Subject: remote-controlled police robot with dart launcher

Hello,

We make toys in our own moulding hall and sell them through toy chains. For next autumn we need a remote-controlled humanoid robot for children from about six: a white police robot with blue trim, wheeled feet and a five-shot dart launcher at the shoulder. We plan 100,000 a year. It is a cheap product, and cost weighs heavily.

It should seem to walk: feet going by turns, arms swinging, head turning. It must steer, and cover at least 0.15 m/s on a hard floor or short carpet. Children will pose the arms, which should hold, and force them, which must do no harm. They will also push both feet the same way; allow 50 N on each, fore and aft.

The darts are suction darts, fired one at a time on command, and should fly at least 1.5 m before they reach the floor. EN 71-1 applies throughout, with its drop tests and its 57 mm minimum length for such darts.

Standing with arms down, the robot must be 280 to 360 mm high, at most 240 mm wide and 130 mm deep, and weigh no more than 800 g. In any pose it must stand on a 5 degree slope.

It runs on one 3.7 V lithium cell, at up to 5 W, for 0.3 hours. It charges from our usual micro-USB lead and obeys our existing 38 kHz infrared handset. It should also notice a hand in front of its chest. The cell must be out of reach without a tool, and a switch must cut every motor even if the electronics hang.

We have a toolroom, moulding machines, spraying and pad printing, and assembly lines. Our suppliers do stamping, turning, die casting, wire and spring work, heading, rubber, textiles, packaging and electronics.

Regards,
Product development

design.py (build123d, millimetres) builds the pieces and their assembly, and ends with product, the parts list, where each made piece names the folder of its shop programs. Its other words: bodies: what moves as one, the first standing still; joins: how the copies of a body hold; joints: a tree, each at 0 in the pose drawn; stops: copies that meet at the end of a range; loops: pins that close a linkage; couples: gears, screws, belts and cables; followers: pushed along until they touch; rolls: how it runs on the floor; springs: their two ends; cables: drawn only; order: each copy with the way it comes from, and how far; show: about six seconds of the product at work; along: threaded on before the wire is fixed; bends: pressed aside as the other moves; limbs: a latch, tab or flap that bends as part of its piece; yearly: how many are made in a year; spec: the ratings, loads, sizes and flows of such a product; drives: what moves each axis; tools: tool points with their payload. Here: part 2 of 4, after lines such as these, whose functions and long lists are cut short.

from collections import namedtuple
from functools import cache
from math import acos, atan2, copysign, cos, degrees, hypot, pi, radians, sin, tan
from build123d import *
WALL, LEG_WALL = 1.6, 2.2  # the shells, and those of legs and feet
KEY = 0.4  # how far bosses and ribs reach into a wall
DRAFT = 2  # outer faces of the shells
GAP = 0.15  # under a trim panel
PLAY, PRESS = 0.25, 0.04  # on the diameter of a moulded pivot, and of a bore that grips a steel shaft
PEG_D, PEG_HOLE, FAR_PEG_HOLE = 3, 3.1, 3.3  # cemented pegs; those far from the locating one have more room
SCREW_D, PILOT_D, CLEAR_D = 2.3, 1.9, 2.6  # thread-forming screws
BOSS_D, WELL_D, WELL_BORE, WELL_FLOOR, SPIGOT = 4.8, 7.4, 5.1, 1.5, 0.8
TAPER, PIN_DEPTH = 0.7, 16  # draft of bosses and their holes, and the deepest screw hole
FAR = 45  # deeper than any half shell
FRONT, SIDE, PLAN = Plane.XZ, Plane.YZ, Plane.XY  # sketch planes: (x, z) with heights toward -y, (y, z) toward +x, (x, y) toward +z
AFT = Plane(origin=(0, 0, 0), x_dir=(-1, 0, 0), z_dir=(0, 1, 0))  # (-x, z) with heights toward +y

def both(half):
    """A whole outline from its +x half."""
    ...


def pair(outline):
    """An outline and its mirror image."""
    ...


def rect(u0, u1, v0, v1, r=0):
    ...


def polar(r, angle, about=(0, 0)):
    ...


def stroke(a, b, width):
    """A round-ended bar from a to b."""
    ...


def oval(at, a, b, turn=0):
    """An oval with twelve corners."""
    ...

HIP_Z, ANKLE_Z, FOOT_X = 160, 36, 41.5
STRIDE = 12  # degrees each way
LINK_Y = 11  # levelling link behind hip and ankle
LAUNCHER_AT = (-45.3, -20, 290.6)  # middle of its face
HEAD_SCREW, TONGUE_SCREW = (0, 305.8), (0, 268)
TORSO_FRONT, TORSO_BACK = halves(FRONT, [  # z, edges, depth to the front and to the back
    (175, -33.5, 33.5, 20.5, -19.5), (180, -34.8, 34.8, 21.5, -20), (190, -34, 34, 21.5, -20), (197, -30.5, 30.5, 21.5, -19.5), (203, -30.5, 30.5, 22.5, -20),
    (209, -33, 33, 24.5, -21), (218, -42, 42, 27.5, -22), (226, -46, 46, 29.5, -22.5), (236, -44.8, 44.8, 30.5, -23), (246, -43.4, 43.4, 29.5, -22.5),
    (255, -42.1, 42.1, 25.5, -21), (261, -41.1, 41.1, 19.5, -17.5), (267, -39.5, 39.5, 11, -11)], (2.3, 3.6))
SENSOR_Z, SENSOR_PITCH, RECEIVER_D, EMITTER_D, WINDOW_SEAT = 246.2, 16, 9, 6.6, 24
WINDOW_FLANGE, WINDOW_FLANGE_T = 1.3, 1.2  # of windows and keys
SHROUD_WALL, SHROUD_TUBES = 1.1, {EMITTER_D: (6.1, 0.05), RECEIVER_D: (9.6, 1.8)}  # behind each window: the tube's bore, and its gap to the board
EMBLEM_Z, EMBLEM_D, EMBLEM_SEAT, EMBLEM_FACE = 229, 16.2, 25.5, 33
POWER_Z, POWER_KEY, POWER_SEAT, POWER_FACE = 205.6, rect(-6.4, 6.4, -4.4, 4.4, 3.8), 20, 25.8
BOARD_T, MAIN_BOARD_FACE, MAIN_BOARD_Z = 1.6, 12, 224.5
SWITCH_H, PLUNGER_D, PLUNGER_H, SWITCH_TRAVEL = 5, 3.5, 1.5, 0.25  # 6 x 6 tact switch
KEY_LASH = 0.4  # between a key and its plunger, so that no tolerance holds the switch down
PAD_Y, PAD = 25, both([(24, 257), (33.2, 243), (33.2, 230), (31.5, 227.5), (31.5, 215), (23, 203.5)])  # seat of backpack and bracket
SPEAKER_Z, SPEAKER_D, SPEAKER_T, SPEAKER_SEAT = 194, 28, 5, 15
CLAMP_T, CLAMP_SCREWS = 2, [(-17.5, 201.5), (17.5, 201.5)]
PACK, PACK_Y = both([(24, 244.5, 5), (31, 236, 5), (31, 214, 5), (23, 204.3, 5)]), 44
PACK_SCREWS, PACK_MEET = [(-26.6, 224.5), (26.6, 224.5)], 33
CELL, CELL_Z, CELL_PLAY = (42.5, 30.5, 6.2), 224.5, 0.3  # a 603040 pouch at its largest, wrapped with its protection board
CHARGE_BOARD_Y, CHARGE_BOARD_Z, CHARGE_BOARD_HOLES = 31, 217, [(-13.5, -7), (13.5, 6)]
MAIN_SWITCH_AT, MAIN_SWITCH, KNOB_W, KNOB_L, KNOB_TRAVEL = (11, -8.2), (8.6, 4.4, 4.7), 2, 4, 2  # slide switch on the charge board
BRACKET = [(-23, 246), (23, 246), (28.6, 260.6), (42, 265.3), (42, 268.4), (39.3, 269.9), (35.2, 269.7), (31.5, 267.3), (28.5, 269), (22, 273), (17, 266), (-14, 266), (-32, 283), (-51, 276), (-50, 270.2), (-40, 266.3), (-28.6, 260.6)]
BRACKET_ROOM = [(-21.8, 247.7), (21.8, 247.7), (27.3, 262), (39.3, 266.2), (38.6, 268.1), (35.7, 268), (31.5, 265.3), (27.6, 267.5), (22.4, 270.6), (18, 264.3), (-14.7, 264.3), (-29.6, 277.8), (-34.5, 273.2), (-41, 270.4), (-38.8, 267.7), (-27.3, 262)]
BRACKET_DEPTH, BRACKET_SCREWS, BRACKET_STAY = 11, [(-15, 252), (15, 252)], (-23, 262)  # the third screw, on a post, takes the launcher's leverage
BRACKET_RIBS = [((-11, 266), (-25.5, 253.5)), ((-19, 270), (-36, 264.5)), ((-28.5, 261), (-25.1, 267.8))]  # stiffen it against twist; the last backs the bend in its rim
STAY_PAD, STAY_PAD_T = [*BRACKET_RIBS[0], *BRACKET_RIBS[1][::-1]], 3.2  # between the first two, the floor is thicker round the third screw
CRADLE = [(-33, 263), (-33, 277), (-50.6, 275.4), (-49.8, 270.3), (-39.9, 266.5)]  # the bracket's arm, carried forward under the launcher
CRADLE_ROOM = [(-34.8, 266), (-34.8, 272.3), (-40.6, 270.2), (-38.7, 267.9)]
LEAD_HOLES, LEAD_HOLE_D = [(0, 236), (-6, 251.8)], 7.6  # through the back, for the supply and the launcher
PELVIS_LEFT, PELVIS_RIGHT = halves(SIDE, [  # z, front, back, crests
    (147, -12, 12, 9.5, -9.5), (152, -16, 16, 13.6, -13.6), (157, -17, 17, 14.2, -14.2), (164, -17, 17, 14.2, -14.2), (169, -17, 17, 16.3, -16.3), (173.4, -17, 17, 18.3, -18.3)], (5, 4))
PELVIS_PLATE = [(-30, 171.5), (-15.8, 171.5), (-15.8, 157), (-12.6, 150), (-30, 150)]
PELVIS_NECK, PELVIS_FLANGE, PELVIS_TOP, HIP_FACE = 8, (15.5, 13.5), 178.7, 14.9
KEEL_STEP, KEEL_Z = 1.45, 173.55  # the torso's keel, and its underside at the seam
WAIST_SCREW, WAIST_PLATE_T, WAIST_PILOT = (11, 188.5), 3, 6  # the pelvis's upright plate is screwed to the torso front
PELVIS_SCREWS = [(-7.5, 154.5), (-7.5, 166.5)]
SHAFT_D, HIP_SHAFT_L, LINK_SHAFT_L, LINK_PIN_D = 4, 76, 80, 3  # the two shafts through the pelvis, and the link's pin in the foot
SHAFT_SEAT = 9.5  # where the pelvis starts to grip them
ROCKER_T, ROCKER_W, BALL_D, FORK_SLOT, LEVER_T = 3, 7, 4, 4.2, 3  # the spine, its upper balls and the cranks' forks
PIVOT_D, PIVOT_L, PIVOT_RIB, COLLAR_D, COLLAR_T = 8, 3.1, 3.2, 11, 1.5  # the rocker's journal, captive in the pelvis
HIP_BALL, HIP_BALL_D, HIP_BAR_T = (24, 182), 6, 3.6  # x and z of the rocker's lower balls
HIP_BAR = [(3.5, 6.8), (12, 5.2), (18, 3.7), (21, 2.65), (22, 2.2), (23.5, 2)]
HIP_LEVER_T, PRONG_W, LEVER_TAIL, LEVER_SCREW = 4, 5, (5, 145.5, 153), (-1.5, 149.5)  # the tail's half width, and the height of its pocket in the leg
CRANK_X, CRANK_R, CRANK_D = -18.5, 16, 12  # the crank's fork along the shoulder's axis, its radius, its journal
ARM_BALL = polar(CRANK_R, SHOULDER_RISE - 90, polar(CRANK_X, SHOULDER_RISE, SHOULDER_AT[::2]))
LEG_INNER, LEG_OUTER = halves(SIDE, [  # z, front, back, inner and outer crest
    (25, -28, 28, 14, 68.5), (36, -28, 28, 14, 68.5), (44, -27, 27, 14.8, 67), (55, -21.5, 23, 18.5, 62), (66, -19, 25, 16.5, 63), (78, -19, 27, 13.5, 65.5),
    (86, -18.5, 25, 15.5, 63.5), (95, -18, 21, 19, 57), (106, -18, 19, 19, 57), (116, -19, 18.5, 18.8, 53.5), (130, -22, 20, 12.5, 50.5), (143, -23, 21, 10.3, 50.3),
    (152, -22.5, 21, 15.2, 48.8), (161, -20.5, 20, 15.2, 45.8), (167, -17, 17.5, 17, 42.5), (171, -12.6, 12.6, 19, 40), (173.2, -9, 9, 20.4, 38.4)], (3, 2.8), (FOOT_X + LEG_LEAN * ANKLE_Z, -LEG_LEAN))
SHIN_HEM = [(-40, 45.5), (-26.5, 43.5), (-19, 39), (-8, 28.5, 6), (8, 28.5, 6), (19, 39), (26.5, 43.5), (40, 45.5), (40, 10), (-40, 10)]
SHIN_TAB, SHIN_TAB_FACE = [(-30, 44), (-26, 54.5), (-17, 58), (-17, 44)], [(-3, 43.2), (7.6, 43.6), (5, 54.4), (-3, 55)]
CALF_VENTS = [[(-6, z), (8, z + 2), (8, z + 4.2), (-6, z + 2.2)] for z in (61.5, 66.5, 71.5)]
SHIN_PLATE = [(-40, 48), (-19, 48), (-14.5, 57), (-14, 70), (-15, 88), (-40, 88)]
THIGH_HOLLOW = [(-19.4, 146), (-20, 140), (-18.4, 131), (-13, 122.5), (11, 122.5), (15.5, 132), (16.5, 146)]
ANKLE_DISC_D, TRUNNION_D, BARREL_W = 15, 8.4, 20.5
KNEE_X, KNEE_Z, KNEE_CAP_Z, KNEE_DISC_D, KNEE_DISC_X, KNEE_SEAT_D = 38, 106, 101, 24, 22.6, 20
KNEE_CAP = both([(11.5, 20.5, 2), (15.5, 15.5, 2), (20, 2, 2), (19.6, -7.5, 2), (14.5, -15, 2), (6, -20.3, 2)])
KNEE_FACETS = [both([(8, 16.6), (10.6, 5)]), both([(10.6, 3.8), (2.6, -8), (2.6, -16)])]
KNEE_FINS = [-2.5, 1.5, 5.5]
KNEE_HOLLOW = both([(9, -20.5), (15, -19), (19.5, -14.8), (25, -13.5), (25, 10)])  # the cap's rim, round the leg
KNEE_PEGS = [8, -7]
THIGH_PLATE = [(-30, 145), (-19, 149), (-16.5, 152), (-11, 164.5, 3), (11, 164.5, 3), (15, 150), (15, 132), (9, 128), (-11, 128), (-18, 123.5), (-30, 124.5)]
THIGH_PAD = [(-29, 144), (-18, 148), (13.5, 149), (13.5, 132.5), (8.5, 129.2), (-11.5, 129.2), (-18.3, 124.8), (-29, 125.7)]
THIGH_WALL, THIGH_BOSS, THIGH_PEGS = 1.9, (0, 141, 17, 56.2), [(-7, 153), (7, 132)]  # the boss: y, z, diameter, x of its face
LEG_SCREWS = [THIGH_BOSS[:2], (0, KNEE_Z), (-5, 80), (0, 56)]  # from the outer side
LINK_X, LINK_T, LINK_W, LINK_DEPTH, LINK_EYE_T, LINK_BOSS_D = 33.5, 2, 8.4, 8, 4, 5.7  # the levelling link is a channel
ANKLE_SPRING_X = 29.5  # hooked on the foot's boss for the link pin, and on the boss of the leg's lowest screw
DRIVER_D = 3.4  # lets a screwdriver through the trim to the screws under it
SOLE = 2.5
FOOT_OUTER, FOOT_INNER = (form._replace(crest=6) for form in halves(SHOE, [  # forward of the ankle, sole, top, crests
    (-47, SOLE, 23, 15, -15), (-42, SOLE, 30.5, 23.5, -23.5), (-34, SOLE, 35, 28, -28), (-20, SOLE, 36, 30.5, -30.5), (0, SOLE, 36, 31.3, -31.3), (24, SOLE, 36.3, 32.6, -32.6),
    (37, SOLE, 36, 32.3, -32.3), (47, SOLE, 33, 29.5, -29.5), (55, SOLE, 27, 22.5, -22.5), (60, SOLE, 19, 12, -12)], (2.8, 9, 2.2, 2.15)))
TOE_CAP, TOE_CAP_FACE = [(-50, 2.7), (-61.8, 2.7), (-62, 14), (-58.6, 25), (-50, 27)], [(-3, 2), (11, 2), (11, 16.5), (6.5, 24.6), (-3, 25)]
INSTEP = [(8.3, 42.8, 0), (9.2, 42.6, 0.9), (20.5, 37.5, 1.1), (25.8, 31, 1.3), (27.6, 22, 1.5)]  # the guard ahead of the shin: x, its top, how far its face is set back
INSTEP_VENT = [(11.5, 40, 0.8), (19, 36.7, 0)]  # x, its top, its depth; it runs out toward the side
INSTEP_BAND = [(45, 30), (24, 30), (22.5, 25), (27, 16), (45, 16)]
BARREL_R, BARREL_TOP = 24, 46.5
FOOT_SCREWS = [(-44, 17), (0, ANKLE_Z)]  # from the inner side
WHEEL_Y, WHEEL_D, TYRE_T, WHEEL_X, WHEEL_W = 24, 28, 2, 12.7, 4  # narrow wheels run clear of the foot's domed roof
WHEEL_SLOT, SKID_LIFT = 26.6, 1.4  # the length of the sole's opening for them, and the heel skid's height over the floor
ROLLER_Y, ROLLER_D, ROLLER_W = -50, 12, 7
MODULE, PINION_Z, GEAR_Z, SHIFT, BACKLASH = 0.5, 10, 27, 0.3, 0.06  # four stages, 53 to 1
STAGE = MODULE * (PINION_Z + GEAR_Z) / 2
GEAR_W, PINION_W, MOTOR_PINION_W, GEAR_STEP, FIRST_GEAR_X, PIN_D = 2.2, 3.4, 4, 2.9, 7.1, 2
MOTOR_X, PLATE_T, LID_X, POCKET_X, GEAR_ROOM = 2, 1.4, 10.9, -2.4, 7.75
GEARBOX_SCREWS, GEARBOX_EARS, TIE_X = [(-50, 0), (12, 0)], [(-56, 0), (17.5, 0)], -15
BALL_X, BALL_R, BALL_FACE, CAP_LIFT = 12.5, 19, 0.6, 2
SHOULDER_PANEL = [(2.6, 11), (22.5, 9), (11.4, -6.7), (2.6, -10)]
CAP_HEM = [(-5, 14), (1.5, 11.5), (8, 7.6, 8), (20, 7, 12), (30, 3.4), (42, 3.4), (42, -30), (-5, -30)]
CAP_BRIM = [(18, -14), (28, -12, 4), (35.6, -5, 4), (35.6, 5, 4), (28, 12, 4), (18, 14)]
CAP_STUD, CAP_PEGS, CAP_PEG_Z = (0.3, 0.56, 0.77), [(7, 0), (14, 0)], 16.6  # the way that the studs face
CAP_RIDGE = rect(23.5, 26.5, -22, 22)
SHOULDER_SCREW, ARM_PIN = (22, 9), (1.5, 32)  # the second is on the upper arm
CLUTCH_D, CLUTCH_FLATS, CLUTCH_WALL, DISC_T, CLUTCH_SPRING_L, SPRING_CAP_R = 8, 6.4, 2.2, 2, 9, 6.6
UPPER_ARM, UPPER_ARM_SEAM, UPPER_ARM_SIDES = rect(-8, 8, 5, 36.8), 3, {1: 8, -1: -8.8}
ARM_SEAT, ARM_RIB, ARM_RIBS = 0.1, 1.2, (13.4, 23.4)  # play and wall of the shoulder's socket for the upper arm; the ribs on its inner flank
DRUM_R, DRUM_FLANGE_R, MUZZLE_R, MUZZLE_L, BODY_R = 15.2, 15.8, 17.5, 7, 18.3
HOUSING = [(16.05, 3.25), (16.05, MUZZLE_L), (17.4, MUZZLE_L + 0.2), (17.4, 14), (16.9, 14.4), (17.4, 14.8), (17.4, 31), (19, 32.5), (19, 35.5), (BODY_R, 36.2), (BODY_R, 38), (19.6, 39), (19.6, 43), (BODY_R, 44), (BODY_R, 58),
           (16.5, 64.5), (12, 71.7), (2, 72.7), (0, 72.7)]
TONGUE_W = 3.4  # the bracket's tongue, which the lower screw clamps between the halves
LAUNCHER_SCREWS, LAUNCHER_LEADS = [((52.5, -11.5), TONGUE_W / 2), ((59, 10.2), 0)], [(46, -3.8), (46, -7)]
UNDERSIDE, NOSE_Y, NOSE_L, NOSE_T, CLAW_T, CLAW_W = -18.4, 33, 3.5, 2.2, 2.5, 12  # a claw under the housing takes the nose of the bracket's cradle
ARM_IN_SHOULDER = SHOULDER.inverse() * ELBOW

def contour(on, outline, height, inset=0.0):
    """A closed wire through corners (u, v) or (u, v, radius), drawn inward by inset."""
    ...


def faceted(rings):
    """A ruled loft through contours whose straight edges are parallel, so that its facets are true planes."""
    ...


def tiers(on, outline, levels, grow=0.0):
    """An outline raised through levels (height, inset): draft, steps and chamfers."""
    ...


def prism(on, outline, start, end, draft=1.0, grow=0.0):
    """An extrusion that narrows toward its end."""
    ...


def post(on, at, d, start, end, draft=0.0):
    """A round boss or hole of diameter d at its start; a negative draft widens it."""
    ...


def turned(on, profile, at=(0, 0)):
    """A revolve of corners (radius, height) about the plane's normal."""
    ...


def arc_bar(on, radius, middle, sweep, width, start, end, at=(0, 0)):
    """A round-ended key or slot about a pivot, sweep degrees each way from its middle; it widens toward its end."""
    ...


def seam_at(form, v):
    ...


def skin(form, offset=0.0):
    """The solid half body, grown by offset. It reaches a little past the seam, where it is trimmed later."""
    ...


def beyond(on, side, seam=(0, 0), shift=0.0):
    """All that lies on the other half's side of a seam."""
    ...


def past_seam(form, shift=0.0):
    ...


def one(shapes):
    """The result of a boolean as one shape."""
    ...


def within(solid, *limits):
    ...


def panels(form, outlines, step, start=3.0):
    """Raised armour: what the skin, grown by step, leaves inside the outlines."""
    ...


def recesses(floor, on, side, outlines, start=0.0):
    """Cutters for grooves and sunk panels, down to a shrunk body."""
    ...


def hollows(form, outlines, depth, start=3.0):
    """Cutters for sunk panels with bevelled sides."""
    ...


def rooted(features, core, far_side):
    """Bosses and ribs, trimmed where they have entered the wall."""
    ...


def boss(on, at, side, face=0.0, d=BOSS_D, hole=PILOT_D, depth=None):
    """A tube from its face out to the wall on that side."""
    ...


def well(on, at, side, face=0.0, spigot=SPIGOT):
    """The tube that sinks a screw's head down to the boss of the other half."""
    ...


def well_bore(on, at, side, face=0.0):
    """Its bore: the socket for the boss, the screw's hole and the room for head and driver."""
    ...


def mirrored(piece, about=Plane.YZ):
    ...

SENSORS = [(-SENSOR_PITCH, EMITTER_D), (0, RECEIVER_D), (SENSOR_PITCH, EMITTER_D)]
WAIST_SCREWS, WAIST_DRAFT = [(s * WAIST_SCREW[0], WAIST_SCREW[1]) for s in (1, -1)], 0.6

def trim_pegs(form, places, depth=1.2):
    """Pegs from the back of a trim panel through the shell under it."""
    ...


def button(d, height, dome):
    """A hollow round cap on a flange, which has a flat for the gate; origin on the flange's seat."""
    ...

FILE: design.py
def make_sensor_shroud():
    """Three black tubes from the board to the windows, each cupped over its window's flange: the receiver sees no light of the emitters but their echo. Origin on the flanges' backs."""
    board, web = MAIN_BOARD_FACE + WINDOW_FLANGE_T - WINDOW_SEAT, -SHROUD_WALL
    with BuildPart() as part:
        add(prism(PLAN, rect(-SENSOR_PITCH, SENSOR_PITCH, -3, 3), web, 0, 0))
        for x, d in SENSORS:
            (bore, gap), cup = SHROUD_TUBES[d], d / 2 + WINDOW_FLANGE + 0.12
            tube, rim = bore / 2 + SHROUD_WALL, cup + 0.95
            add(turned(PLAN, [(0, board + gap), (tube, board + gap), (tube + 0.12, web), (rim, web), (rim, WINDOW_FLANGE_T - 0.1), (cup + 0.15, WINDOW_FLANGE_T - 0.1), (cup, 0), (0, 0)], (x, 0)))
            add(post(PLAN, (x, 0), bore, 0.5, board - 1, -TAPER), mode=Mode.SUBTRACT)
    return part.part


def key_stem(seat, top):
    """A cross of ribs down to the switch's plunger."""
    cross = both([(0.5, 1.7), (0.5, 0.5), (1.7, 0.5), (1.7, -0.5), (0.5, -0.5), (0.5, -1.7)])
    return prism(PLAN, cross, MAIN_BOARD_FACE + SWITCH_H + KEY_LASH - seat, top, -0.6)


def make_emblem_key():
    height = EMBLEM_FACE - EMBLEM_SEAT
    with BuildPart() as part:
        add(button(EMBLEM_D, height, 0.6))
        add(key_stem(EMBLEM_SEAT, height - 1))
    return part.part


def make_power_key():
    height = POWER_FACE - POWER_SEAT
    with BuildPart() as part:
        add(tiers(PLAN, POWER_KEY, [(-0.5, 0), (height - 0.6, 0.06), (height, 0.7)]))
        add(prism(PLAN, POWER_KEY, -1.2, 0, 0, 1.3))
        add(prism(PLAN, POWER_KEY, -2, height - 1.3, 1, -1.2), mode=Mode.SUBTRACT)
        add(key_stem(POWER_SEAT, height - 1))
    return part.part


def make_speaker_clamp():
    """Origin at the middle of the speaker's back."""
    x, lift = CLAMP_SCREWS[1][0], CLAMP_SCREWS[1][1] - SPEAKER_Z
    with BuildPart() as part:
        add(prism(FRONT, both([(x + 3.5, lift + 3.2, 3), (x + 3.5, lift - 3.2, 3), (7, -3, 3)]), 0, CLAMP_T, 0))
        add([post(FRONT, (s * x, lift), CLEAR_D, -1, 3) for s in (1, -1)], mode=Mode.SUBTRACT)
    return part.part


def backpack(offset):
    return tiers(AFT, PACK, [(PAD_Y + min(offset, 0), 0), (PACK_Y - 2.5 + offset / 2, 0.5), (PACK_Y + offset, 3 + offset * 0.6)], offset)


def pack_notches(grow=0.0):
    """They pass a micro-USB plug's body, and the main switch's knob."""
    x, reach = -MAIN_SWITCH_AT[0], (KNOB_W + KNOB_TRAVEL) / 2 + 0.5
    return [prism(AFT, outline, PAD_Y - 1, CHARGE_BOARD_Y + top + grow, 1, grow) for outline, top in ((rect(-6, 6, 202, 207.5), 3.2), (rect(x - reach, x + reach, 202, 207.5), -0.8))]


def make_backpack():
    with BuildPart() as part:
        add(backpack(0))
        add([prism(AFT, rect(-17, 17, z - 1, z + 1, 0.8), PACK_Y - 0.5, PACK_Y + 1, 0) for z in (214, 219, 224, 229, 234)], mode=Mode.SUBTRACT)  # louvre lines
        add(backpack(-WALL), mode=Mode.SUBTRACT)
        side, end = CELL[1] / 2 + CELL_PLAY, CELL[0] / 2 + CELL_PLAY  # ribs keep the pouch off the walls and the screws' wells
        nests = [*(rect(x - 0.6, x + 0.6, CELL_Z + s * side, CELL_Z + s * 22) for x in (-16, 16) for s in (1, -1)), *(rect(s * end, s * 33, z - 0.6, z + 0.6) for z in (CELL_Z - 7, CELL_Z + 7) for s in (1, -1))]
        ribs = [prism(AFT, outline, PACK_Y - WALL - 4, FAR, -1) for outline in nests]
        add(rooted([*(well(AFT, at, 1, PACK_MEET) for at in PACK_SCREWS), *ribs], backpack(KEY - WALL), beyond(AFT, 1, (PAD_Y, 0))))
        add([*(well_bore(AFT, at, 1, PACK_MEET) for at in PACK_SCREWS), *pack_notches()], mode=Mode.SUBTRACT)
    return part.part


def bracket_rooms(grow=0.0):
    """The hollows of the bracket and of its cradle."""
    back = -PAD_Y - BRACKET_DEPTH - 1
    return [prism(FRONT, outline, back, -front - WALL + grow, 0.7, grow) for outline, front in ((BRACKET_ROOM, PAD_Y), (CRADLE_ROOM, LAUNCHER_AT[1] + NOSE_Y + NOSE_L))]


TONGUE = Plane(origin=(LAUNCHER_AT[0], 0, LAUNCHER_AT[2]), x_dir=(1, 0, 0), z_dir=(0, -1, 0))


def tongue_slot(grow=0.0):
    """Passes the launcher's lower screw."""
    y, z = LAUNCHER_SCREWS[0][0]
    return prism(TONGUE, rect(-2, 2, z - CLEAR_D / 2, z + CLEAR_D / 2), CLEAR_D / 2 - y - LAUNCHER_AT[1] + grow, -PAD_Y - BRACKET_DEPTH - 1, -3, grow)


def make_launcher_bracket():
    back, centre, cradle = -PAD_Y - BRACKET_DEPTH, LAUNCHER_AT[::2], -LAUNCHER_AT[1] - NOSE_Y - NOSE_L
    rings = within(post(TONGUE, (0, 0), 2 * max(r for r, _ in HOUSING) + 0.3, -PAD_Y, 0, -0.6), prism(TONGUE, rect(-25, 25, UNDERSIDE - 0.05, 25), -PAD_Y, 0, -0.6))
    with BuildPart() as part:
        add(prism(FRONT, BRACKET, back, -PAD_Y, 0.7))
        add(prism(FRONT, CRADLE, -PAD_Y - 0.5, cradle, 0.7))
        add([post(FRONT, centre, 2 * BODY_R, back - 1, -PAD_Y, -0.6), rings], mode=Mode.SUBTRACT)  # saddle
        add(prism(TONGUE, rect(-3.4, 6.4, UNDERSIDE - 0.15 - NOSE_T, UNDERSIDE - 0.15), cradle - 0.5, cradle + NOSE_L, 0.6))  # nose
        add(prism(TONGUE, rect(-TONGUE_W / 2, TONGUE_W / 2, -BODY_R - 1.2, -6.8), back, -PAD_Y, 0.6))  # tongue, up to the motor's sleeve
        add(bracket_rooms(), mode=Mode.SUBTRACT)
        add([within(prism(FRONT, stroke(a, b, 1.1), back + 1.5, -PAD_Y - 1, -TAPER), bracket_rooms(KEY)[0]) for a, b in BRACKET_RIBS])
        add(within(prism(FRONT, STAY_PAD, -PAD_Y - STAY_PAD_T, -PAD_Y - 1, 0), bracket_rooms(KEY)[0]))
        add(post(FRONT, BRACKET_STAY, WELL_BORE, -PAD_Y - WALL, back, -TAPER), mode=Mode.SUBTRACT)  # sinks the screw's head
        add([tongue_slot(), *(post(FRONT, at, CLEAR_D, -20, -30) for at in (*BRACKET_SCREWS, BRACKET_STAY)), post(FRONT, LEAD_HOLES[1], LEAD_HOLE_D, -20, -30)], mode=Mode.SUBTRACT)
    return part.part


# ---------------------------------------------------------------- pelvis and rocker
@cache
def pelvis(side, offset):
    neck = prism(SIDE, rect(-PELVIS_NECK, PELVIS_NECK, 167, PELVIS_TOP - 0.3), -side * (1 - offset), side * (PELVIS_NECK + offset), 0.6, offset)
    return one(skin(PELVIS_LEFT if side > 0 else PELVIS_RIGHT, offset).fuse(neck))


def pelvis_notch(grow=0.0):
    return post(PLAN, (0, 0), PIVOT_D + PLAY + 2 * grow, PELVIS_TOP - PIVOT_L - 0.5, PELVIS_TOP + 1)


def waist(side):
    """Seats for the torso's keel, the flange over its floor, and the slotted plate for the waist screws. Seats and flange follow the torso's draft, so that its halves close on them without play."""
    (width, depth), (x, z) = PELVIS_FLANGE, WAIST_SCREW
    rise, floor, top = lambda y: abs(y) * tan(radians(DRAFT)), TORSO_FRONT.rows[0][0] + WALL + 0.02, z + 4.3
    seat = both([(15.5, KEEL_Z - 1), (15.5, KEEL_Z + rise(15.5)), (PELVIS_NECK - 1, KEEL_Z + rise(PELVIS_NECK - 1))])
    flange = [(y, floor + rise(y)) for y in (-depth, 1 - PELVIS_NECK, PELVIS_NECK - 1, depth)]
    flange += [(depth, PELVIS_TOP), (WAIST_PLATE_T - depth + 1, PELVIS_TOP), (WAIST_PLATE_T - depth, PELVIS_TOP + 1), (WAIST_PLATE_T - depth, top), (-depth, top)]
    slot = prism(SIDE, rect(-depth - 1, -depth + WAIST_PLATE_T + 1, z - CLEAR_D / 2, z + CLEAR_D / 2), side * (x - CLEAR_D / 2), side * (width + 1), -TAPER)
    return [prism(SIDE, seat, 0, side * 6, WAIST_DRAFT), one(prism(SIDE, flange, 0, side * width, WAIST_DRAFT).cut(slot))]


def pelvis_half(side):
    shafts = [((0, HIP_Z), HIP_FACE - 0.6), ((LINK_Y, HIP_Z), 13.3)]  # and where their lead-ins start
    with BuildPart() as part:
        add(pelvis(side, 0))
        add(panels(PELVIS_LEFT if side > 0 else PELVIS_RIGHT, [PELVIS_PLATE], 0.5, -3))
        add(waist(side))
        add(post(SIDE, (0, HIP_Z), 9, side * 13, side * HIP_FACE))  # thrust face for the leg
        add([pelvis(side, -WALL), beyond(SIDE, side)], mode=Mode.SUBTRACT)
        screws = [well(SIDE, at, side) if side > 0 else boss(SIDE, at, side) for at in PELVIS_SCREWS]
        bearing = prism(SIDE, rect(-PELVIS_NECK, PELVIS_NECK, PELVIS_TOP - PIVOT_L, PELVIS_TOP - 1), 0, side * PELVIS_NECK, -0.6)
        add(rooted([*screws, bearing, *(post(SIDE, at, SHAFT_D + 4, side * SHAFT_SEAT, side * FAR, -1) for at, _ in shafts)], pelvis(side, KEY - WALL), beyond(SIDE, side)))
        add([pelvis_notch(), *(post(SIDE, at, SHAFT_D - PRESS, 0, side * 20) for at, _ in shafts)], mode=Mode.SUBTRACT)
        add([post(SIDE, at, SHAFT_D - 0.2, side * start, side * (start + 0.8), -35) for at, start in shafts], mode=Mode.SUBTRACT)
        if side > 0:
            add([well_bore(SIDE, at, side) for at in PELVIS_SCREWS], mode=Mode.SUBTRACT)
    return part.part


def make_pelvis_left():
    return pelvis_half(1)


def make_pelvis_right():
    return pelvis_half(-1)


def make_rocker():
    """The upright rocker that ties legs, arms and head together. Its lower bar takes a push on both legs at once."""
    half, (x, z), (arm_x, arm_z) = ROCKER_W / 2, HIP_BALL, ARM_BALL
    top, low, r, rim = PELVIS_TOP, PELVIS_TOP - PIVOT_L - PLAY, PIVOT_D / 2, COLLAR_D / 2
    slab = Compound([prism(FRONT, rect(-x - 5, x + 5, z - HIP_BAR_T / 2, z + HIP_BAR_T / 2), 0, s * 8, 0.6) for s in (1, -1)])
    cross = [tiers(FRONT, rect(-w, w, low - 0.5, z - 1), [(-depth, 0.05), (0, 0), (depth, 0.05)]) for w, depth in ((PIVOT_RIB / 2, COLLAR_D / 2 + 0.2), (COLLAR_D / 2 + 0.2, ROCKER_T / 2 - 0.1))]
    with BuildPart() as part:
        with BuildSketch(FRONT):
            upper = [(half, arm_z - 2.4), (arm_x - 1, arm_z - 1.1), (arm_x - 1, arm_z + 1.1), (half + 4, arm_z + 3), (half, arm_z + 7)]
            Polygon(*both([(half + 6, z), (half + 6, z + 1.5), (half, z + 7), *upper, (half, TONGUE_SCREW[1] + 2), (half - 1.5, TONGUE_SCREW[1] + 3.5)]), align=None)
            with Locations(TONGUE_SCREW):
                Circle(CLEAR_D / 2, mode=Mode.SUBTRACT)
        extrude(amount=ROCKER_T / 2, both=True)
        add([tiers(FRONT, rect(-0.9, 0.9, z, 251), [(s, 0), (s * 4, 0.1)]) for s in (1, -1)])  # stiffening ribs
        bar = prism(PLAN, both([*((u, -w) for u, w in HIP_BAR), *reversed(HIP_BAR)]), z - 3, z + 3, 0)
        balls = [Solid.make_sphere(HIP_BALL_D / 2, Plane((s * x, 0, z), x_dir=(-s, 0, 0)), -90, 90) for s in (1, -1)]
        add(within(one(bar.fuse(*balls)), slab))
        add(within(one(cross[0].fuse(cross[1])), turned(PLAN, [(0, low - 1), (r, low - 1), (r, top + 0.02), (rim, top + 0.08), (rim, z), (0, z)])))  # journal, and its shoulder on the pelvis
        add(turned(PLAN, [(0, low), (rim, low - 0.06), (rim, low - COLLAR_T), (0, low - COLLAR_T - 0.06)]))  # collar
        with Locations(*((s * arm_x, 0, arm_z) for s in (1, -1))):
            Sphere(BALL_D / 2, rotation=(0, 90, 0))
    return part.part


def make_hip_lever():
    """Origin on the hip's axis; its fork takes the rocker's ball, and its tail is keyed in a pocket of the leg."""
    reach, slot, (tail, *pocket) = HIP_BALL[1] - HIP_Z, HIP_BALL_D / 2 + 0.1, LEVER_TAIL
    low, high = (z - HIP_Z for z in pocket)
    fork = [(slot, reach - 2.8, 0.8), (slot, reach + 2.2), (slot + 0.5, reach + 2.7), (slot + 2.6, reach + 2.7, 1), (slot + PRONG_W + 0.2, reach - 2.6, 3)]
    with BuildPart() as part:
        add(prism(SIDE, both([*fork, (6.2, reach - 8.5, 4), (6.2, 8, 4), (8.2, 0, 6), (tail, high + 0.5), (tail, low, 1)]), HIP_LEVER_T / 2, -HIP_LEVER_T / 2, 0.6))
        add([post(SIDE, (0, 0), SHAFT_D + PLAY - 0.05, 3, -3, -0.6), post(SIDE, (LEVER_SCREW[0], LEVER_SCREW[1] - HIP_Z), CLEAR_D, 3, -3, -0.6)], mode=Mode.SUBTRACT)
    return part.part


CLIP_X, CLIP_T, CLIP_GROOVE = HIP_BALL[0] + HIP_LEVER_T / 2 + 0.1, 0.6, 3.2  # DIN 6799 3.2


def shaft(length, groove=()):
    half = [(0, length / 2), (SHAFT_D / 2 - 0.4, length / 2), (SHAFT_D / 2, length / 2 - 0.6), *groove]
    with BuildPart() as part:
        add(turned(PLAN, [*half, *((radius, -z) for radius, z in reversed(half))]))
    return part.part


def make_hip_shaft():
    r, low, top = SHAFT_D / 2, CLIP_GROOVE / 2, CLIP_X + CLIP_T + 0.05
    return shaft(HIP_SHAFT_L, [(r, top), (low, top), (low, CLIP_X), (r, CLIP_X)])


def make_link_shaft():
    """It reaches almost to the legs' outer walls, so that the links can't slide off."""
    return shaft(LINK_SHAFT_L)


# ---------------------------------------------------------------- legs
@cache
def leg(side, offset):
    """A leg half (1 outer, -1 inner) with the seat of its knee disc."""
    seat = post(SIDE, (0, KNEE_Z), KNEE_SEAT_D + 2 * offset, KNEE_X + side * (KNEE_DISC_X - 1.5 + offset), KNEE_X + side * 10, -0.6)
    return one(skin(LEG_OUTER if side > 0 else LEG_INNER, offset).fuse(seat))


def faced(profile, face, side, seam=0.0):
    """A faceted lug across a seam, from its side and front views."""
    block = tiers(SIDE, profile, [(seam - side * 2.5, 0), (seam + side * (face[1][0] - 2), 0.3), (seam + side * (face[1][0] + 0.5), 2)])
    return within(block, prism(FRONT, [(seam + side * x, z) for x, z in face], 0, 70, 0))


def shin_hem(side, grow=0.0):
    return prism(SIDE, SHIN_HEM, FOOT_X - side * 6, FOOT_X + side * 34, -0.7, grow)


def leg_notches(side, grow=0.0):
    """Half holes for the knee cap's pegs, and in the inner half the window for lever and wires."""
    pegs = [post(FRONT, (KNEE_X, KNEE_CAP_Z + z), PEG_HOLE + 2 * grow, 14, 21) for z in KNEE_PEGS]
    return pegs if side > 0 else [*pegs, prism(SIDE, rect(-7.3, 7.3, 168, 173.7), 36, HIP_BALL[0] - HIP_LEVER_T / 2 - 0.3 - grow, 3, grow)]


LEG_WELLS = [(at, seam_at(LEG_OUTER, at[1]) - 4) for at in LEG_SCREWS]

def leg_half(side):
    form = LEG_OUTER if side > 0 else LEG_INNER
    seam, ankle, hip = seam_at(form, 50), FOOT_X + side * (BARREL_W + 0.2), (0, HIP_Z)
    with BuildPart() as part:
        add(leg(side, 0))
        add(panels(form, [SHIN_PLATE], 0.6, -3))
        add(faced(SHIN_TAB, SHIN_TAB_FACE, side, seam))
        add(turned(SIDE, [(0, FOOT_X + side * 24), (ANKLE_DISC_D / 2, FOOT_X + side * 24), (ANKLE_DISC_D / 2 - 0.1, FOOT_X + side * 28), (ANKLE_DISC_D / 2 - 1.2, FOOT_X + side * 28.9),
                          (0, FOOT_X + side * 28.9)], (0, ANKLE_Z + 0.5)))
        add(hollows(form, CALF_VENTS, 0.6), mode=Mode.SUBTRACT)
        if side < 0:
            add(hollows(form, [THIGH_HOLLOW], 0.6), mode=Mode.SUBTRACT)
        add([leg(side, -LEG_WALL), past_seam(form), shin_hem(side)], mode=Mode.SUBTRACT)
        inside = [boss(SIDE, (0, ANKLE_Z), side, ankle, TRUNNION_D + 3, TRUNNION_D + PLAY + 0.05)]
        if side > 0:
            inside += [*(well(SIDE, at, 1, face) for at, face in LEG_WELLS), boss(SIDE, hip, 1, 32, SHAFT_D + 3.2, SHAFT_D + PLAY + 0.1)]
        else:
            lever, (tail, low, high) = HIP_BALL[0] - HIP_LEVER_T / 2, LEVER_TAIL
            cheek = [(tail + 0.04, low), (tail + 1.5, low), (tail + 1.5, low + 1.2), (tail + 6.5, low + 1.2), (tail + 6.5, low + 2.6), (tail + 1.5, low + 2.6), (tail + 1.5, high), (tail + 0.04, high)]
            inside += [*(boss(SIDE, at, -1, face) for at, face in LEG_WELLS), post(SIDE, hip, SHAFT_D + 3.6, lever, 0, -1), boss(SIDE, LEVER_SCREW, -1, lever),
                       *(prism(SIDE, outline, lever + HIP_LEVER_T - 0.2, 0, -0.6) for outline in pair(cheek)),  # key the lever's tail
                       arc_bar(SIDE, LINK_Y, 0, STRIDE, SHAFT_D + 3.4, lever - 1.5, 0, hip)]  # backs the stops
        add(rooted(inside, leg(side, KEY - LEG_WALL), past_seam(form, -0.2)))
        if side > 0:
            holes = [*(well_bore(SIDE, at, 1, face) for at, face in LEG_WELLS), *(post(SIDE, at, PEG_HOLE, 43, 60) for at in THIGH_PEGS)]
        else:
            stop = STRIDE - degrees(PLAY / 2 / LINK_Y)  # the slot's ends meet the link shaft at the end of the stride
            holes = [post(SIDE, hip, SHAFT_D + PLAY, 10, 25), arc_bar(SIDE, LINK_Y, 0, stop, SHAFT_D + PLAY - 0.06, 13.5, 24, hip)]
        add([*holes, *leg_notches(side)], mode=Mode.SUBTRACT)
    return part.part


@cache
def make_left_leg_outer():
    return leg_half(1)


@cache
def make_left_leg_inner():
    return leg_half(-1)


def make_right_leg_outer():
    return mirrored(make_left_leg_outer())


def make_right_leg_inner():
    return mirrored(make_left_leg_inner())


def thigh_boss(offset):
    y, z, d, face = THIGH_BOSS
    return turned(SIDE, [(0, 45), (d / 2 + 0.6 + offset, 45), (d / 2 + offset, face - 2.5 + offset / 2), (d / 2 - 3 + offset / 2, face + offset), (0, face + offset)], (y, z))


THIGH_EDGE = 2.2


@cache
def make_left_thigh_plate():
    form = LEG_OUTER
    with BuildPart() as part:
        add(within(skin(form, GAP + THIGH_WALL), prism(SIDE, THIGH_PLATE, 30, 60, 0.7)))
        add(within(skin(form, GAP + THIGH_WALL + 0.7), prism(SIDE, THIGH_PAD, 31, 60, 0.7)))
        add(thigh_boss(0))
        add([skin(form, GAP), thigh_boss(-WALL), past_seam(form, THIGH_EDGE)], mode=Mode.SUBTRACT)
        add(trim_pegs(form, THIGH_PEGS, 1))
        add(post(SIDE, THIGH_BOSS[:2], DRIVER_D, 52, 58), mode=Mode.SUBTRACT)
    return part.part


def make_right_thigh_plate():
    return mirrored(make_left_thigh_plate())


def knee_dome(offset):
    """Origin on the leg's axis, level with the cap's middle."""
    levels = [(4 + offset, 1.03, 0), (21.5 + offset / 4, 0.98, 0), (26.3 + offset * 0.8, 0.84, 0), (29.5 + offset, 0.5, -0.6)]  # height, scale, how much less the wall counts across
    return faceted([contour(FRONT, [(x * f, 3 + (z - 3) * f, r + 1) for x, z, r in KNEE_CAP], h, -offset * (1 + less)) for h, f, less in levels])


def knee_hollow(grow=0.0):
    return prism(PLAN, KNEE_HOLLOW, -30, 30, 0, grow)


def make_knee_cap():
    with BuildPart() as part:
        add(knee_dome(0))
        add(within(knee_dome(0.5), Compound([prism(FRONT, outline, 20, 32, 3) for outline in KNEE_FACETS])))
        add([tiers(FRONT, outline, [(12.5, 0), (18.5, 0.1)]) for z in KNEE_FINS for outline in pair(rect(17, 22.2, z - 1, z + 1))])  # reach toward the discs
        add([one(tiers(FRONT, oval((s * 9.3, -10), 5, 2.4, s * 32), [(23, 0.9), (30, -0.9)]).cut(knee_dome(-0.6))) for s in (1, -1)], mode=Mode.SUBTRACT)
        add([knee_dome(-WALL), knee_hollow()], mode=Mode.SUBTRACT)
        add(within(Compound([turned(FRONT, [(0, 15), (PEG_D / 2 - 0.3, 15), (PEG_D / 2, 15.4), (PEG_D / 2, 19), (2, 19), (2.1, 32), (0, 32)], (0, z)) for z in KNEE_PEGS]), knee_dome(KEY - WALL)))
    return part.part


def make_knee_disc():
    """Origin on its outer face; the skirt goes over the seat on the leg."""
    r, seat = KNEE_DISC_D / 2, KNEE_SEAT_D / 2
    with BuildPart() as part:
        add(turned(PLAN, [(DRIVER_D / 2, 0), (4, 0), (4.3, -0.35), (6, -0.35), (6.3, 0), (r - 1, 0), (r, -1), (r, -3), (seat + 0.3, -3), (seat + 0.06, -2.6), (seat + 0.06, -1.5), (DRIVER_D / 2, -1.5)]))
    return part.part


def link_lead_in(grow=0.0):
    """Finds the link shaft."""
    x = LINK_X - FOOT_X
    return post(SIDE, (0, HIP_Z - ANKLE_Z), SHAFT_D + PLAY + 1.4 + 2 * grow, x - 0.1, x + 0.8, 42)


def make_levelling_link():
    """A channel that bears 330 N before it buckles. Origin on its lower pin, at the foot's seam."""
    length, x, half = HIP_Z - ANKLE_Z, LINK_X - FOOT_X, LINK_W / 2
    flanges = [(x - 1, -10), (x + LINK_DEPTH, -10), (x + LINK_DEPTH, length - 28), (x + LINK_EYE_T, length - 6), (x + LINK_EYE_T, length + 10), (x - 1, length + 10)]
    with BuildPart() as part:
        add(within(prism(SIDE, rect(-half, half, -half, length + half, half - 0.2), x, x + LINK_DEPTH + 1, 0.6), prism(FRONT, flanges, -10, 10, 0)))
        add(prism(SIDE, rect(LINK_T - half, half - LINK_T, 4.5, length - 5, 1), x + LINK_T, x + LINK_DEPTH + 1, -0.6), mode=Mode.SUBTRACT)
        add(post(SIDE, (0, 0), LINK_PIN_D + 3.2, x + 1, -x, TAPER))  # hub
        add([link_lead_in(), *(post(SIDE, (0, z), d + PLAY - 0.05, x, 1 - x, -0.6) for z, d in ((0, LINK_PIN_D), (length, SHAFT_D)))], mode=Mode.SUBTRACT)
    return part.part


# ---------------------------------------------------------------- feet
@cache
def foot(side, offset):
    """A foot half (1 outer, -1 inner) with the ankle's barrel and the instep guard."""
    barrel = turned(SIDE, [(0, -side * (2 - offset)), (BARREL_R + offset + 0.2, -side * (2 - offset)), (BARREL_R - 0.8 + offset, side * (10 + offset / 4)), (BARREL_R - 4 + offset * 0.8, side * (16.6 + offset * 0.7)),
                           (13.5 + offset / 4, side * (BARREL_W + offset)), (0, side * (BARREL_W + offset))], (0, ANKLE_Z))
    barrel = within(barrel, prism(SIDE, rect(-30, 30, 24 + offset, BARREL_TOP), -side * 6, side * 24, 1.5, offset))
    rings = [(offset - 2.3, INSTEP[0][1] + 0.2, -0.2), *((x + offset * k / 4, top, back) for k, (x, top, back) in enumerate(INSTEP))]
    guard = faceted([contour(SIDE, [(-31.5 - x / 50, 8), (-31.5 - x / 50, top), (back - 37.4, top), (back - 45, top - 11), (back - 45, 8)], side * x, -offset) for x, top, back in rings])
    relief = [prism(SIDE, rect(-26, 34, SOLE + 1.7, 9), -side, side * 13.5, 1, offset + LEG_WALL)] if offset else []  # the sole is thinner under the gearbox
    return one(skin(FOOT_OUTER if side > 0 else FOOT_INNER, offset).fuse(barrel, guard, *relief))


def foot_notches(side, grow=0.0):
    """Openings at the seam: for wheels, roller, link and wires, and in the inner half for the ankle spring."""
    openings = [(rect(WHEEL_Y - WHEEL_SLOT / 2, WHEEL_Y + WHEEL_SLOT / 2, 0, 7), WHEEL_X + WHEEL_W + 0.7), (rect(ROLLER_Y - 6.7, ROLLER_Y + 6.7, 0, 6.2), ROLLER_W / 2 + 0.7), (rect(-10, LINK_Y + 7.6, 42.5, 49), FOOT_X - LINK_X + 0.8)]
    openings += [(rect(-3, LINK_Y + 3.5, 42.3, 49.2), FOOT_X - ANKLE_SPRING_X + 4.5)] if side < 0 else []
    return [prism(SIDE, outline, -side, side * (depth + grow), 3, grow) for outline, depth in openings]


def instep_vent(side):
    """A sunk facet in the guard's slanted face."""
    rings = []
    for x, top, depth in INSTEP_VENT:
        crest, back = (a + (b - a) * (x - INSTEP[1][0]) / (INSTEP[2][0] - INSTEP[1][0]) for a, b in zip(INSTEP[1][1:], INSTEP[2][1:]))
        face = lambda z, out: polar(out, 145, (back - 37.4 - (crest - z) * 7.6 / 11, z))
        rings.append(contour(SIDE, [face(top, -depth + 0.02), face(top - 3.4, -depth + 0.02), face(top - 3.4, 1), face(top, 1)], side * x))
    return faceted(rings)


FOOT_WELLS = [(FOOT_SCREWS[0], 8), (FOOT_SCREWS[1], 4)]


def foot_half(side):
    form, axle = FOOT_OUTER if side > 0 else FOOT_INNER, (WHEEL_Y, WHEEL_D / 2)
    with BuildPart() as part:
        add(foot(side, 0))
        add(faced(TOE_CAP, TOE_CAP_FACE, side))
        add(panels(form, [INSTEP_BAND], 0.6, -3))
        add(instep_vent(side), mode=Mode.SUBTRACT)
        add(turned(SIDE, [(0, side * 19.5), (TRUNNION_D / 2, side * 19.5), (TRUNNION_D / 2, side * 24), (TRUNNION_D / 2 - 0.4, side * 24.4), (0, side * 24.4)], (0, ANKLE_Z)))
        add(prism(SIDE, [(40, 3.6), (41, SKID_LIFT), (46, SKID_LIFT), (46.5, 3.6)], -side, side * 4, 2))  # heel skid
        add([foot(side, -LEG_WALL), past_seam(form)], mode=Mode.SUBTRACT)
        ear = MOTOR_X + PLATE_T * (side > 0)
        inside = [*(boss(SIDE, (axle[0] + y, axle[1]), side, ear, 5.3, PEG_HOLE + 0.04) for y, _ in GEARBOX_EARS),
                  prism(SIDE, rect(axle[0] + GEARBOX_EARS[1][0] + 1.7, 50, axle[1] - 1.9, axle[1] + 1.9), (ear if side > 0 else 0) + side * 0.3, side * 30, -TAPER),  # joins the rear one to the heel
                  boss(SIDE, (LINK_Y, ANKLE_Z), side, side * (FOOT_X - LINK_X + 0.15), LINK_BOSS_D, LINK_PIN_D + 0.28),
                  boss(SIDE, (ROLLER_Y, ROLLER_D / 2), side, side * (ROLLER_W / 2 + 0.3), PIN_D + 2.2, PIN_D + 0.12, 4.3)]
        if side > 0:
            inside += [boss(SIDE, at, 1, face) for at, face in FOOT_WELLS]
        else:
            inside += [*(well(SIDE, at, -1, face) for at, face in FOOT_WELLS), boss(SIDE, (axle[0] - 4 * STAGE, axle[1]), -1, MOTOR_X - 27.1, 7, 4.4)]  # the last backs the motor
        add(rooted(inside, foot(side, KEY - LEG_WALL), past_seam(form)))
        holes = foot_notches(side)
        holes += [post(SIDE, (0, ANKLE_Z), WELL_BORE, BARREL_W, 25, -1)] if side > 0 else [well_bore(SIDE, at, -1, face) for at, face in FOOT_WELLS]
        add(holes, mode=Mode.SUBTRACT)
    return part.part


@cache
def make_left_foot_outer():
    return foot_half(1)


@cache
def make_left_foot_inner():
    return foot_half(-1)


def make_right_foot_outer():
    return mirrored(make_left_foot_outer())


def make_right_foot_inner():
    return mirrored(make_left_foot_inner())


def make_roller():
    r, w = ROLLER_D / 2, ROLLER_W / 2
    half = [((PIN_D + PLAY) / 2, w), (2.3, w), (2.4, 0.8), (r - 1.4, 0.8), (r - 1.3, w), (r - 0.5, w), (r - 0.05, w - 0.5)]
    with BuildPart() as part:
        add(turned(SIDE, [*half, (r, 0), *((radius, -x) for radius, x in reversed(half))]))
    return part.part


# ---------------------------------------------------------------- gearbox
def teeth(count, shift):
    """An involute spur gear's outline, 20 degrees, with a tooth along +x."""
    pitch, pressure = MODULE * count / 2, radians(20)
    base, root, tip = pitch * cos(pressure), pitch + MODULE * (shift - 1.25), pitch + MODULE * (shift + 0.95)
    involute = lambda r: tan(acos(min(base / r, 1))) - acos(min(base / r, 1))
    half = lambda r: degrees((MODULE * (pi / 2 + 2 * shift * tan(pressure)) - BACKLASH) / 2 / pitch + involute(pitch) - involute(r))
    low = max(base, root + 0.15)
    edges = []
    for middle in (360 * k / count for k in range(count)):
        rising, falling = ([polar(r, middle + s * half(r)) for r in (low, (low + tip) / 2, tip)] for s in (-1, 1))
        gap = [polar(root, middle + 180 / count), polar(low, middle + 360 / count - half(low))]
        edges += [Edge.make_three_point_arc(*rising), Edge.make_line(rising[2], falling[2]), Edge.make_three_point_arc(*falling[::-1]), Edge.make_three_point_arc(falling[0], *gap)]
    return Face(Wire(edges))


def make_motor_pinion():
    with BuildPart() as part:
        extrude(teeth(PINION_Z, SHIFT), MOTOR_PINION_W, dir=(0, 0, 1))
        add([post(PLAN, (0, 0), PIN_D - PRESS, -1, 5), post(PLAN, (0, 0), PIN_D + 0.5, 0, 0.4, 40)], mode=Mode.SUBTRACT)
    return part.part


def make_compound_gear():
    """Origin where wheel and pinion meet."""
    with BuildPart() as part:
        extrude(teeth(GEAR_Z, -SHIFT), GEAR_W, dir=(0, 0, 1))
        extrude(teeth(PINION_Z, SHIFT), PINION_W, dir=(0, 0, -1))
        add(post(PLAN, (0, 0), 4, 1, GEAR_W + 0.3))  # thrust face
        add(post(PLAN, (0, 0), PIN_D + 0.12, -5, 5), mode=Mode.SUBTRACT)
    return part.part


def make_axle_gear():
    with BuildPart() as part:
        extrude(teeth(GEAR_Z, -SHIFT), GEAR_W, dir=(0, 0, 1))
        add(post(PLAN, (0, 0), 3.8, -0.5, GEAR_W + 3))  # hub
        add([post(PLAN, (0, 0), PIN_D - PRESS, -1, 7), post(PLAN, (0, 0), PIN_D + 0.5, -0.5, -0.1, 40)], mode=Mode.SUBTRACT)
    return part.part


def gear_pocket(grow=0.0):
    """The sunk part of the case, for the last two stages."""
    return prism(SIDE, [(-2 * STAGE - 3.8, -GEAR_ROOM, 3), (GEAR_ROOM, -GEAR_ROOM, 7.5), (GEAR_ROOM, GEAR_ROOM, 7.5), (-2 * STAGE - 3.8, GEAR_ROOM, 3)], MOTOR_X + PLATE_T + (0 if grow > 1 else 0.5), POCKET_X - grow, 1, grow - 0.1)


GEAR_CHAMBER = [(-4 * STAGE - 4.2, -GEAR_ROOM, 5), (GEAR_ROOM + 0.2, -GEAR_ROOM, 7.5), (GEAR_ROOM + 0.2, GEAR_ROOM, 7.5), (-4 * STAGE - 4.2, GEAR_ROOM, 5)]
GEAR_PLACES = [(-(3 - k) * STAGE, FIRST_GEAR_X - k * GEAR_STEP) for k in range(3)]  # y, and x where wheel and pinion meet
AXLE_GEAR_X = FIRST_GEAR_X - 3 * GEAR_STEP


def gearbox_outline(places, margin):
    front, back, r = places[0][0] - margin, places[1][0] + margin, GEAR_ROOM + 1.4
    return [(front, -3.6, 3), (-4 * STAGE - 8, -r, 4), (7, -r, 4), (back, -3.2, 2.5), (back, 3.2, 2.5), (7, r, 4), (-4 * STAGE - 8, r, 4), (front, 3.6, 3)]


def make_gearbox_case():
    top, motor = MOTOR_X + PLATE_T, -4 * STAGE
    with BuildPart() as part:
        add(prism(SIDE, gearbox_outline(GEARBOX_EARS, 2.8), MOTOR_X, top, 0))
        add(prism(SIDE, GEAR_CHAMBER, top - 0.5, LID_X, 0.9, 1.3))
        add(gear_pocket(PLATE_T))
        add([prism(SIDE, rect(motor - 6, motor + 6, s * 7.5, s * 8.9), MOTOR_X + 0.5, MOTOR_X - 10, 0.6) for s in (1, -1)])  # cradle: the flats of a 130 motor
        add([post(SIDE, at, BOSS_D + 2, top - 0.5, top + SPIGOT) for at in GEARBOX_SCREWS])
        add([post(SIDE, at, 7.4, top, top + 1) for at in GEARBOX_EARS], mode=Mode.SUBTRACT)  # room for the foot's bosses
        diamond = [(GEARBOX_EARS[0][0] + y, z) for y, z in both([(0.2, 1.48), (1.1, 0), (0.2, -1.48)])]  # the far peg sets the height only
        add([prism(SIDE, diamond, MOTOR_X - 2.5, top + 2.5, 0), post(SIDE, GEARBOX_EARS[1], PEG_D, MOTOR_X - 2.5, top + 2.5)])
        add(post(SIDE, (0, 0), 5, POCKET_X - 0.5, 0.2 - WHEEL_X, 1))  # axle bearing
        add([post(SIDE, (y, 0), 4.4, POCKET_X - 0.5, POCKET_X - 3.6, 1) for y, _ in GEAR_PLACES[1:]])
        add([prism(SIDE, GEAR_CHAMBER, top, LID_X + 1, -0.9), gear_pocket()], mode=Mode.SUBTRACT)
        add(post(SIDE, (GEAR_PLACES[1][0], 0), 4, POCKET_X - 0.5, GEAR_PLACES[1][1] - PINION_W - 0.25, 1))  # spacer under the second gear
        holes = [post(SIDE, (0, 0), PIN_D + 0.12, -WHEEL_X, 0, -TAPER), post(SIDE, (motor, 0), 5.94, 0, 5), post(SIDE, (GEAR_PLACES[0][0], 0), PIN_D + 0.04, 0, 5),
                 *(post(SIDE, (y, 0), PIN_D + 0.02, POCKET_X - 2.5, 2, -TAPER) for y, _ in GEAR_PLACES[1:]), *(post(SIDE, at, CLEAR_D, 0, 6) for at in GEARBOX_SCREWS),
                 *(post(SIDE, at, BOSS_D + 0.15, top, top + 1, -8) for at in GEARBOX_SCREWS)]
        add(holes, mode=Mode.SUBTRACT)
    return part.part


def make_gearbox_cover():
    top = MOTOR_X + PLATE_T
    with BuildPart() as part:
        add(prism(SIDE, gearbox_outline(GEARBOX_SCREWS, 2.6), LID_X, LID_X + PLATE_T, 0))
        add([post(SIDE, at, BOSS_D, top, LID_X + 0.5, -TAPER) for at in GEARBOX_SCREWS])
        add([post(SIDE, (y, 0), 3.85, x + GEAR_W + 0.55, LID_X + 0.5, -TAPER) for y, x in GEAR_PLACES])  # spacers
        add([post(SIDE, (0, 0), 4.6, LID_X - 2.5, LID_X + 0.5, -1), post(SIDE, (GEAR_PLACES[0][0], 0), 4.4, LID_X + 0.5, LID_X + 2.3)])
        holes = [*(post(SIDE, (y, 0), PIN_D + 0.02, LID_X + (1.3 if k == 0 else 0.4), 0, -TAPER) for k, (y, _) in enumerate(GEAR_PLACES)), *(post(SIDE, at, PILOT_D, top, LID_X + 0.2, TAPER) for at in GEARBOX_SCREWS),
                 post(SIDE, (0, 0), PIN_D + 0.14, 0, 15), post(SIDE, (-4 * STAGE, 0), 3, 0, 15)]
        add(holes, mode=Mode.SUBTRACT)
    return part.part


def make_axle():
    r, end = PIN_D / 2, WHEEL_X + WHEEL_W
    with BuildPart() as part:
        add(turned(PLAN, [(0, -end), (r - 0.2, -end), (r, 0.3 - end), (r, end - 0.3), (r - 0.2, end), (0, end)]))
    return part.part


def make_wheel():
    """Origin on its inner face."""
    r, bore = WHEEL_D / 2 - TYRE_T, (PIN_D - PRESS) / 2
    with BuildPart() as part:
        add(turned(PLAN, [(bore + 0.3, 0), (r + 1, 0), (r + 1, 0.9), (r + 0.05, 0.9), (r, WHEEL_W - 0.4), (r - 0.4, WHEEL_W), (r - 1.2, WHEEL_W), (r - 1.3, 1.4), (2.6, 1.4), (2.5, WHEEL_W), (bore, WHEEL_W), (bore, 0.4)]))
    return part.part


def make_tyre():
    """Its bore is moulded under size, and stretches over the wheel."""
    r, bore = WHEEL_D / 2, WHEEL_D / 2 - TYRE_T - 0.3
    with BuildPart() as part:
        add(turned(PLAN, [(bore, 0.9), (r - 0.5, 0.9), (r, 1.4), (r, WHEEL_W - 0.5), (r - 0.5, WHEEL_W), (bore, WHEEL_W)]))
    return part.part


# ---------------------------------------------------------------- shoulders
@cache
def shoulder(offset):
    """The shoulder's ball, flat toward the torso."""
    r, spot = BALL_R + offset, lambda x, radius: (x, *polar(radius, 17))
    bend = polar(r, 100, (BALL_X, 0))
    rim = (BALL_FACE + 0.9 - offset, bend[1] - (bend[0] - BALL_FACE - 0.9 + offset) * tan(radians(10)))
    corners = [spot(BALL_X + r, 0), spot(BALL_FACE - offset, 0), spot(*rim), spot(*bend)]
    outline = [*(Edge.make_line(a, b) for a, b in zip(corners, corners[1:])), Edge.make_three_point_arc(corners[3], spot(*polar(r, 50, (BALL_X, 0))), corners[0])]
    return Solid.revolve(Face(Wire(outline)), 360, Axis.X)


def shoulder_notches(side, grow=0.0):
    """Half openings for the crank, the upper arm and the cap's pegs."""
    arm = prism(FRONT, rect(UPPER_ARM_SIDES[-1] - ARM_SEAT - 0.05, UPPER_ARM_SIDES[1] + ARM_SEAT + 0.05, 20, 36.5), -side, side * (8.05 + grow), 0.7, grow)
    return [post(SIDE, (0, 0), CLUTCH_D + PLAY + 2 * grow, -1, 4), ARM_IN_SHOULDER * arm, *(post(PLAN, at, PEG_HOLE + 2 * grow, 14, 21) for at in CAP_PEGS)]


ARM_PIN_AT = tuple((ARM_IN_SHOULDER * Pos(ARM_PIN[0], 0, ARM_PIN[1])).position)[::2]
SHOULDER_WELLS = [(SHOULDER_SCREW, 0), (ARM_PIN_AT, -9.2)]


def arm_socket(side):
    """Two angled ribs take the corners of the upper arm's end, and a third its face."""
    top, ribs = UPPER_ARM[2][1] + ARM_SEAT, []
    for s, end, low in ((-1, -3.5, 22), (1, 4.2, 27)):
        flank = UPPER_ARM_SIDES[s] + s * ARM_SEAT
        ribs.append(prism(FRONT, [(flank, low), (flank, top), (end, top), (end, top + ARM_RIB), (flank + s * ARM_RIB, top + ARM_RIB), (flank + s * ARM_RIB, low)], 0, side * FAR, -0.6))
    ribs.append(prism(FRONT, rect(-5.4, -4.2, 24, top + 0.5), side * UPPER_ARM[2][0], side * FAR, -0.6))
    return [ARM_IN_SHOULDER * rib for rib in ribs]


def shoulder_half(side):
    with BuildPart() as part:
        add(shoulder(0))
        add(recesses(shoulder(-0.45), FRONT, side, [SHOULDER_PANEL], side * 2), mode=Mode.SUBTRACT)
        add(shoulder(-WALL), mode=Mode.SUBTRACT)
        add(post(SIDE, (0, 0), CRANK_D + 0.5, BALL_FACE, BALL_FACE + 1))  # the clutch's two faces
        add(within(prism(FRONT, rect(BALL_FACE + 1.2, BALL_FACE + CLUTCH_WALL - 0.09, -6.4, 6.4), -side, side * 15, -TAPER), shoulder(KEY - WALL)))
        add([beyond(FRONT, side), *shoulder_notches(side)], mode=Mode.SUBTRACT)
        add([within(rib, shoulder(KEY - WALL)) for rib in arm_socket(side)])
        if side > 0:
            add(rooted([boss(FRONT, at, 1, face) for at, face in SHOULDER_WELLS], shoulder(KEY - WALL), beyond(FRONT, 1)))
        else:
            add(rooted([well(FRONT, at, -1, face) for at, face in SHOULDER_WELLS], shoulder(KEY - WALL), beyond(FRONT, -1)))
            add([well_bore(FRONT, at, -1, face) for at, face in SHOULDER_WELLS], mode=Mode.SUBTRACT)
    return part.part


@cache
def make_left_shoulder_front():
    return shoulder_half(1)


@cache
def make_left_shoulder_back():
    return shoulder_half(-1)


def make_right_shoulder_front():
    return mirrored(make_left_shoulder_front())


def make_right_shoulder_back():
    return mirrored(make_left_shoulder_back())


def cap_dome(offset):
    return Pos(0, 0, CAP_LIFT) * shoulder(offset)


def cap_hem(grow=0.0):
    return prism(FRONT, CAP_HEM, -30, 30, 0, grow)


CAP_EDGE = 2


def make_shoulder_cap():
    with BuildPart() as part:
        add(cap_dome(1.8))
        add(within(cap_dome(2.5), prism(PLAN, CAP_RIDGE, 3, 26, 1)))
        add(tiers(PLAN, CAP_BRIM, [(2, 0), (5.4, 0.2), (8.5, 3.6)]))
        for s in (1, -1):
            stud = Plane((BALL_X, 0, CAP_LIFT), z_dir=(CAP_STUD[0], s * CAP_STUD[1], CAP_STUD[2]))
            add(turned(stud, [(0, 18.5), (8.4, 18.5), (5.4, 21.5), (4.6, 21.5), (4.2, 21.2), (0, 21.7)]))
        add([cap_dome(0.1), cap_hem(), beyond(SIDE, 1, (CAP_EDGE, 0))], mode=Mode.SUBTRACT)
        add(within(Compound([post(PLAN, at, PEG_D, CAP_PEG_Z, 30) for at in CAP_PEGS]), cap_dome(0.1 + KEY)))
    return part.part


CLUTCH_END = BALL_FACE + CLUTCH_WALL + DISC_T + CLUTCH_SPRING_L


def crank_room(grow=0.0):
    """Cores the journal."""
    r, start = CRANK_D / 2 + grow, CRANK_X - LEVER_T / 2 - 1
    return turned(SIDE, [(0, start), (r - 1.6, start), (r - 1.9, grow - 1.4), (2.2 + grow, grow - 1.4), (2 + grow, 4 + grow), (0, 4 + grow)])


def make_shoulder_crank():
    """Its fork takes the rocker's ball; the flats drive the slip disc."""
    r, back = CRANK_D / 2, CRANK_X - LEVER_T / 2
    with BuildPart() as part:
        add(prism(SIDE, both([(4, 8, 4), (8, 3, 4), (8, -4, 4), (4.8, -CRANK_R - 3.6, 1), (FORK_SLOT / 2 + 0.6, -CRANK_R - 3.6), (FORK_SLOT / 2, -CRANK_R - 2.9), (FORK_SLOT / 2, 3.6 - CRANK_R, 1)]),
                  back, back + LEVER_T, 0))
        add(turned(SIDE, [(0, back + 1), (r + 0.05, back + 1), (r - 0.13, BALL_FACE), (CLUTCH_D / 2, BALL_FACE), (CLUTCH_D / 2 - 0.11, CLUTCH_END - 0.4), (CLUTCH_D / 2 - 0.5, CLUTCH_END), (0, CLUTCH_END)]))
        add([prism(SIDE, rect(s * CLUTCH_FLATS / 2, s * 6, -4, 4), BALL_FACE + CLUTCH_WALL - 0.3, CLUTCH_END + 1, -0.6) for s in (1, -1)], mode=Mode.SUBTRACT)
        add([crank_room(), post(SIDE, (0, 0), PILOT_D, CLUTCH_END, 3, TAPER)], mode=Mode.SUBTRACT)
    return part.part
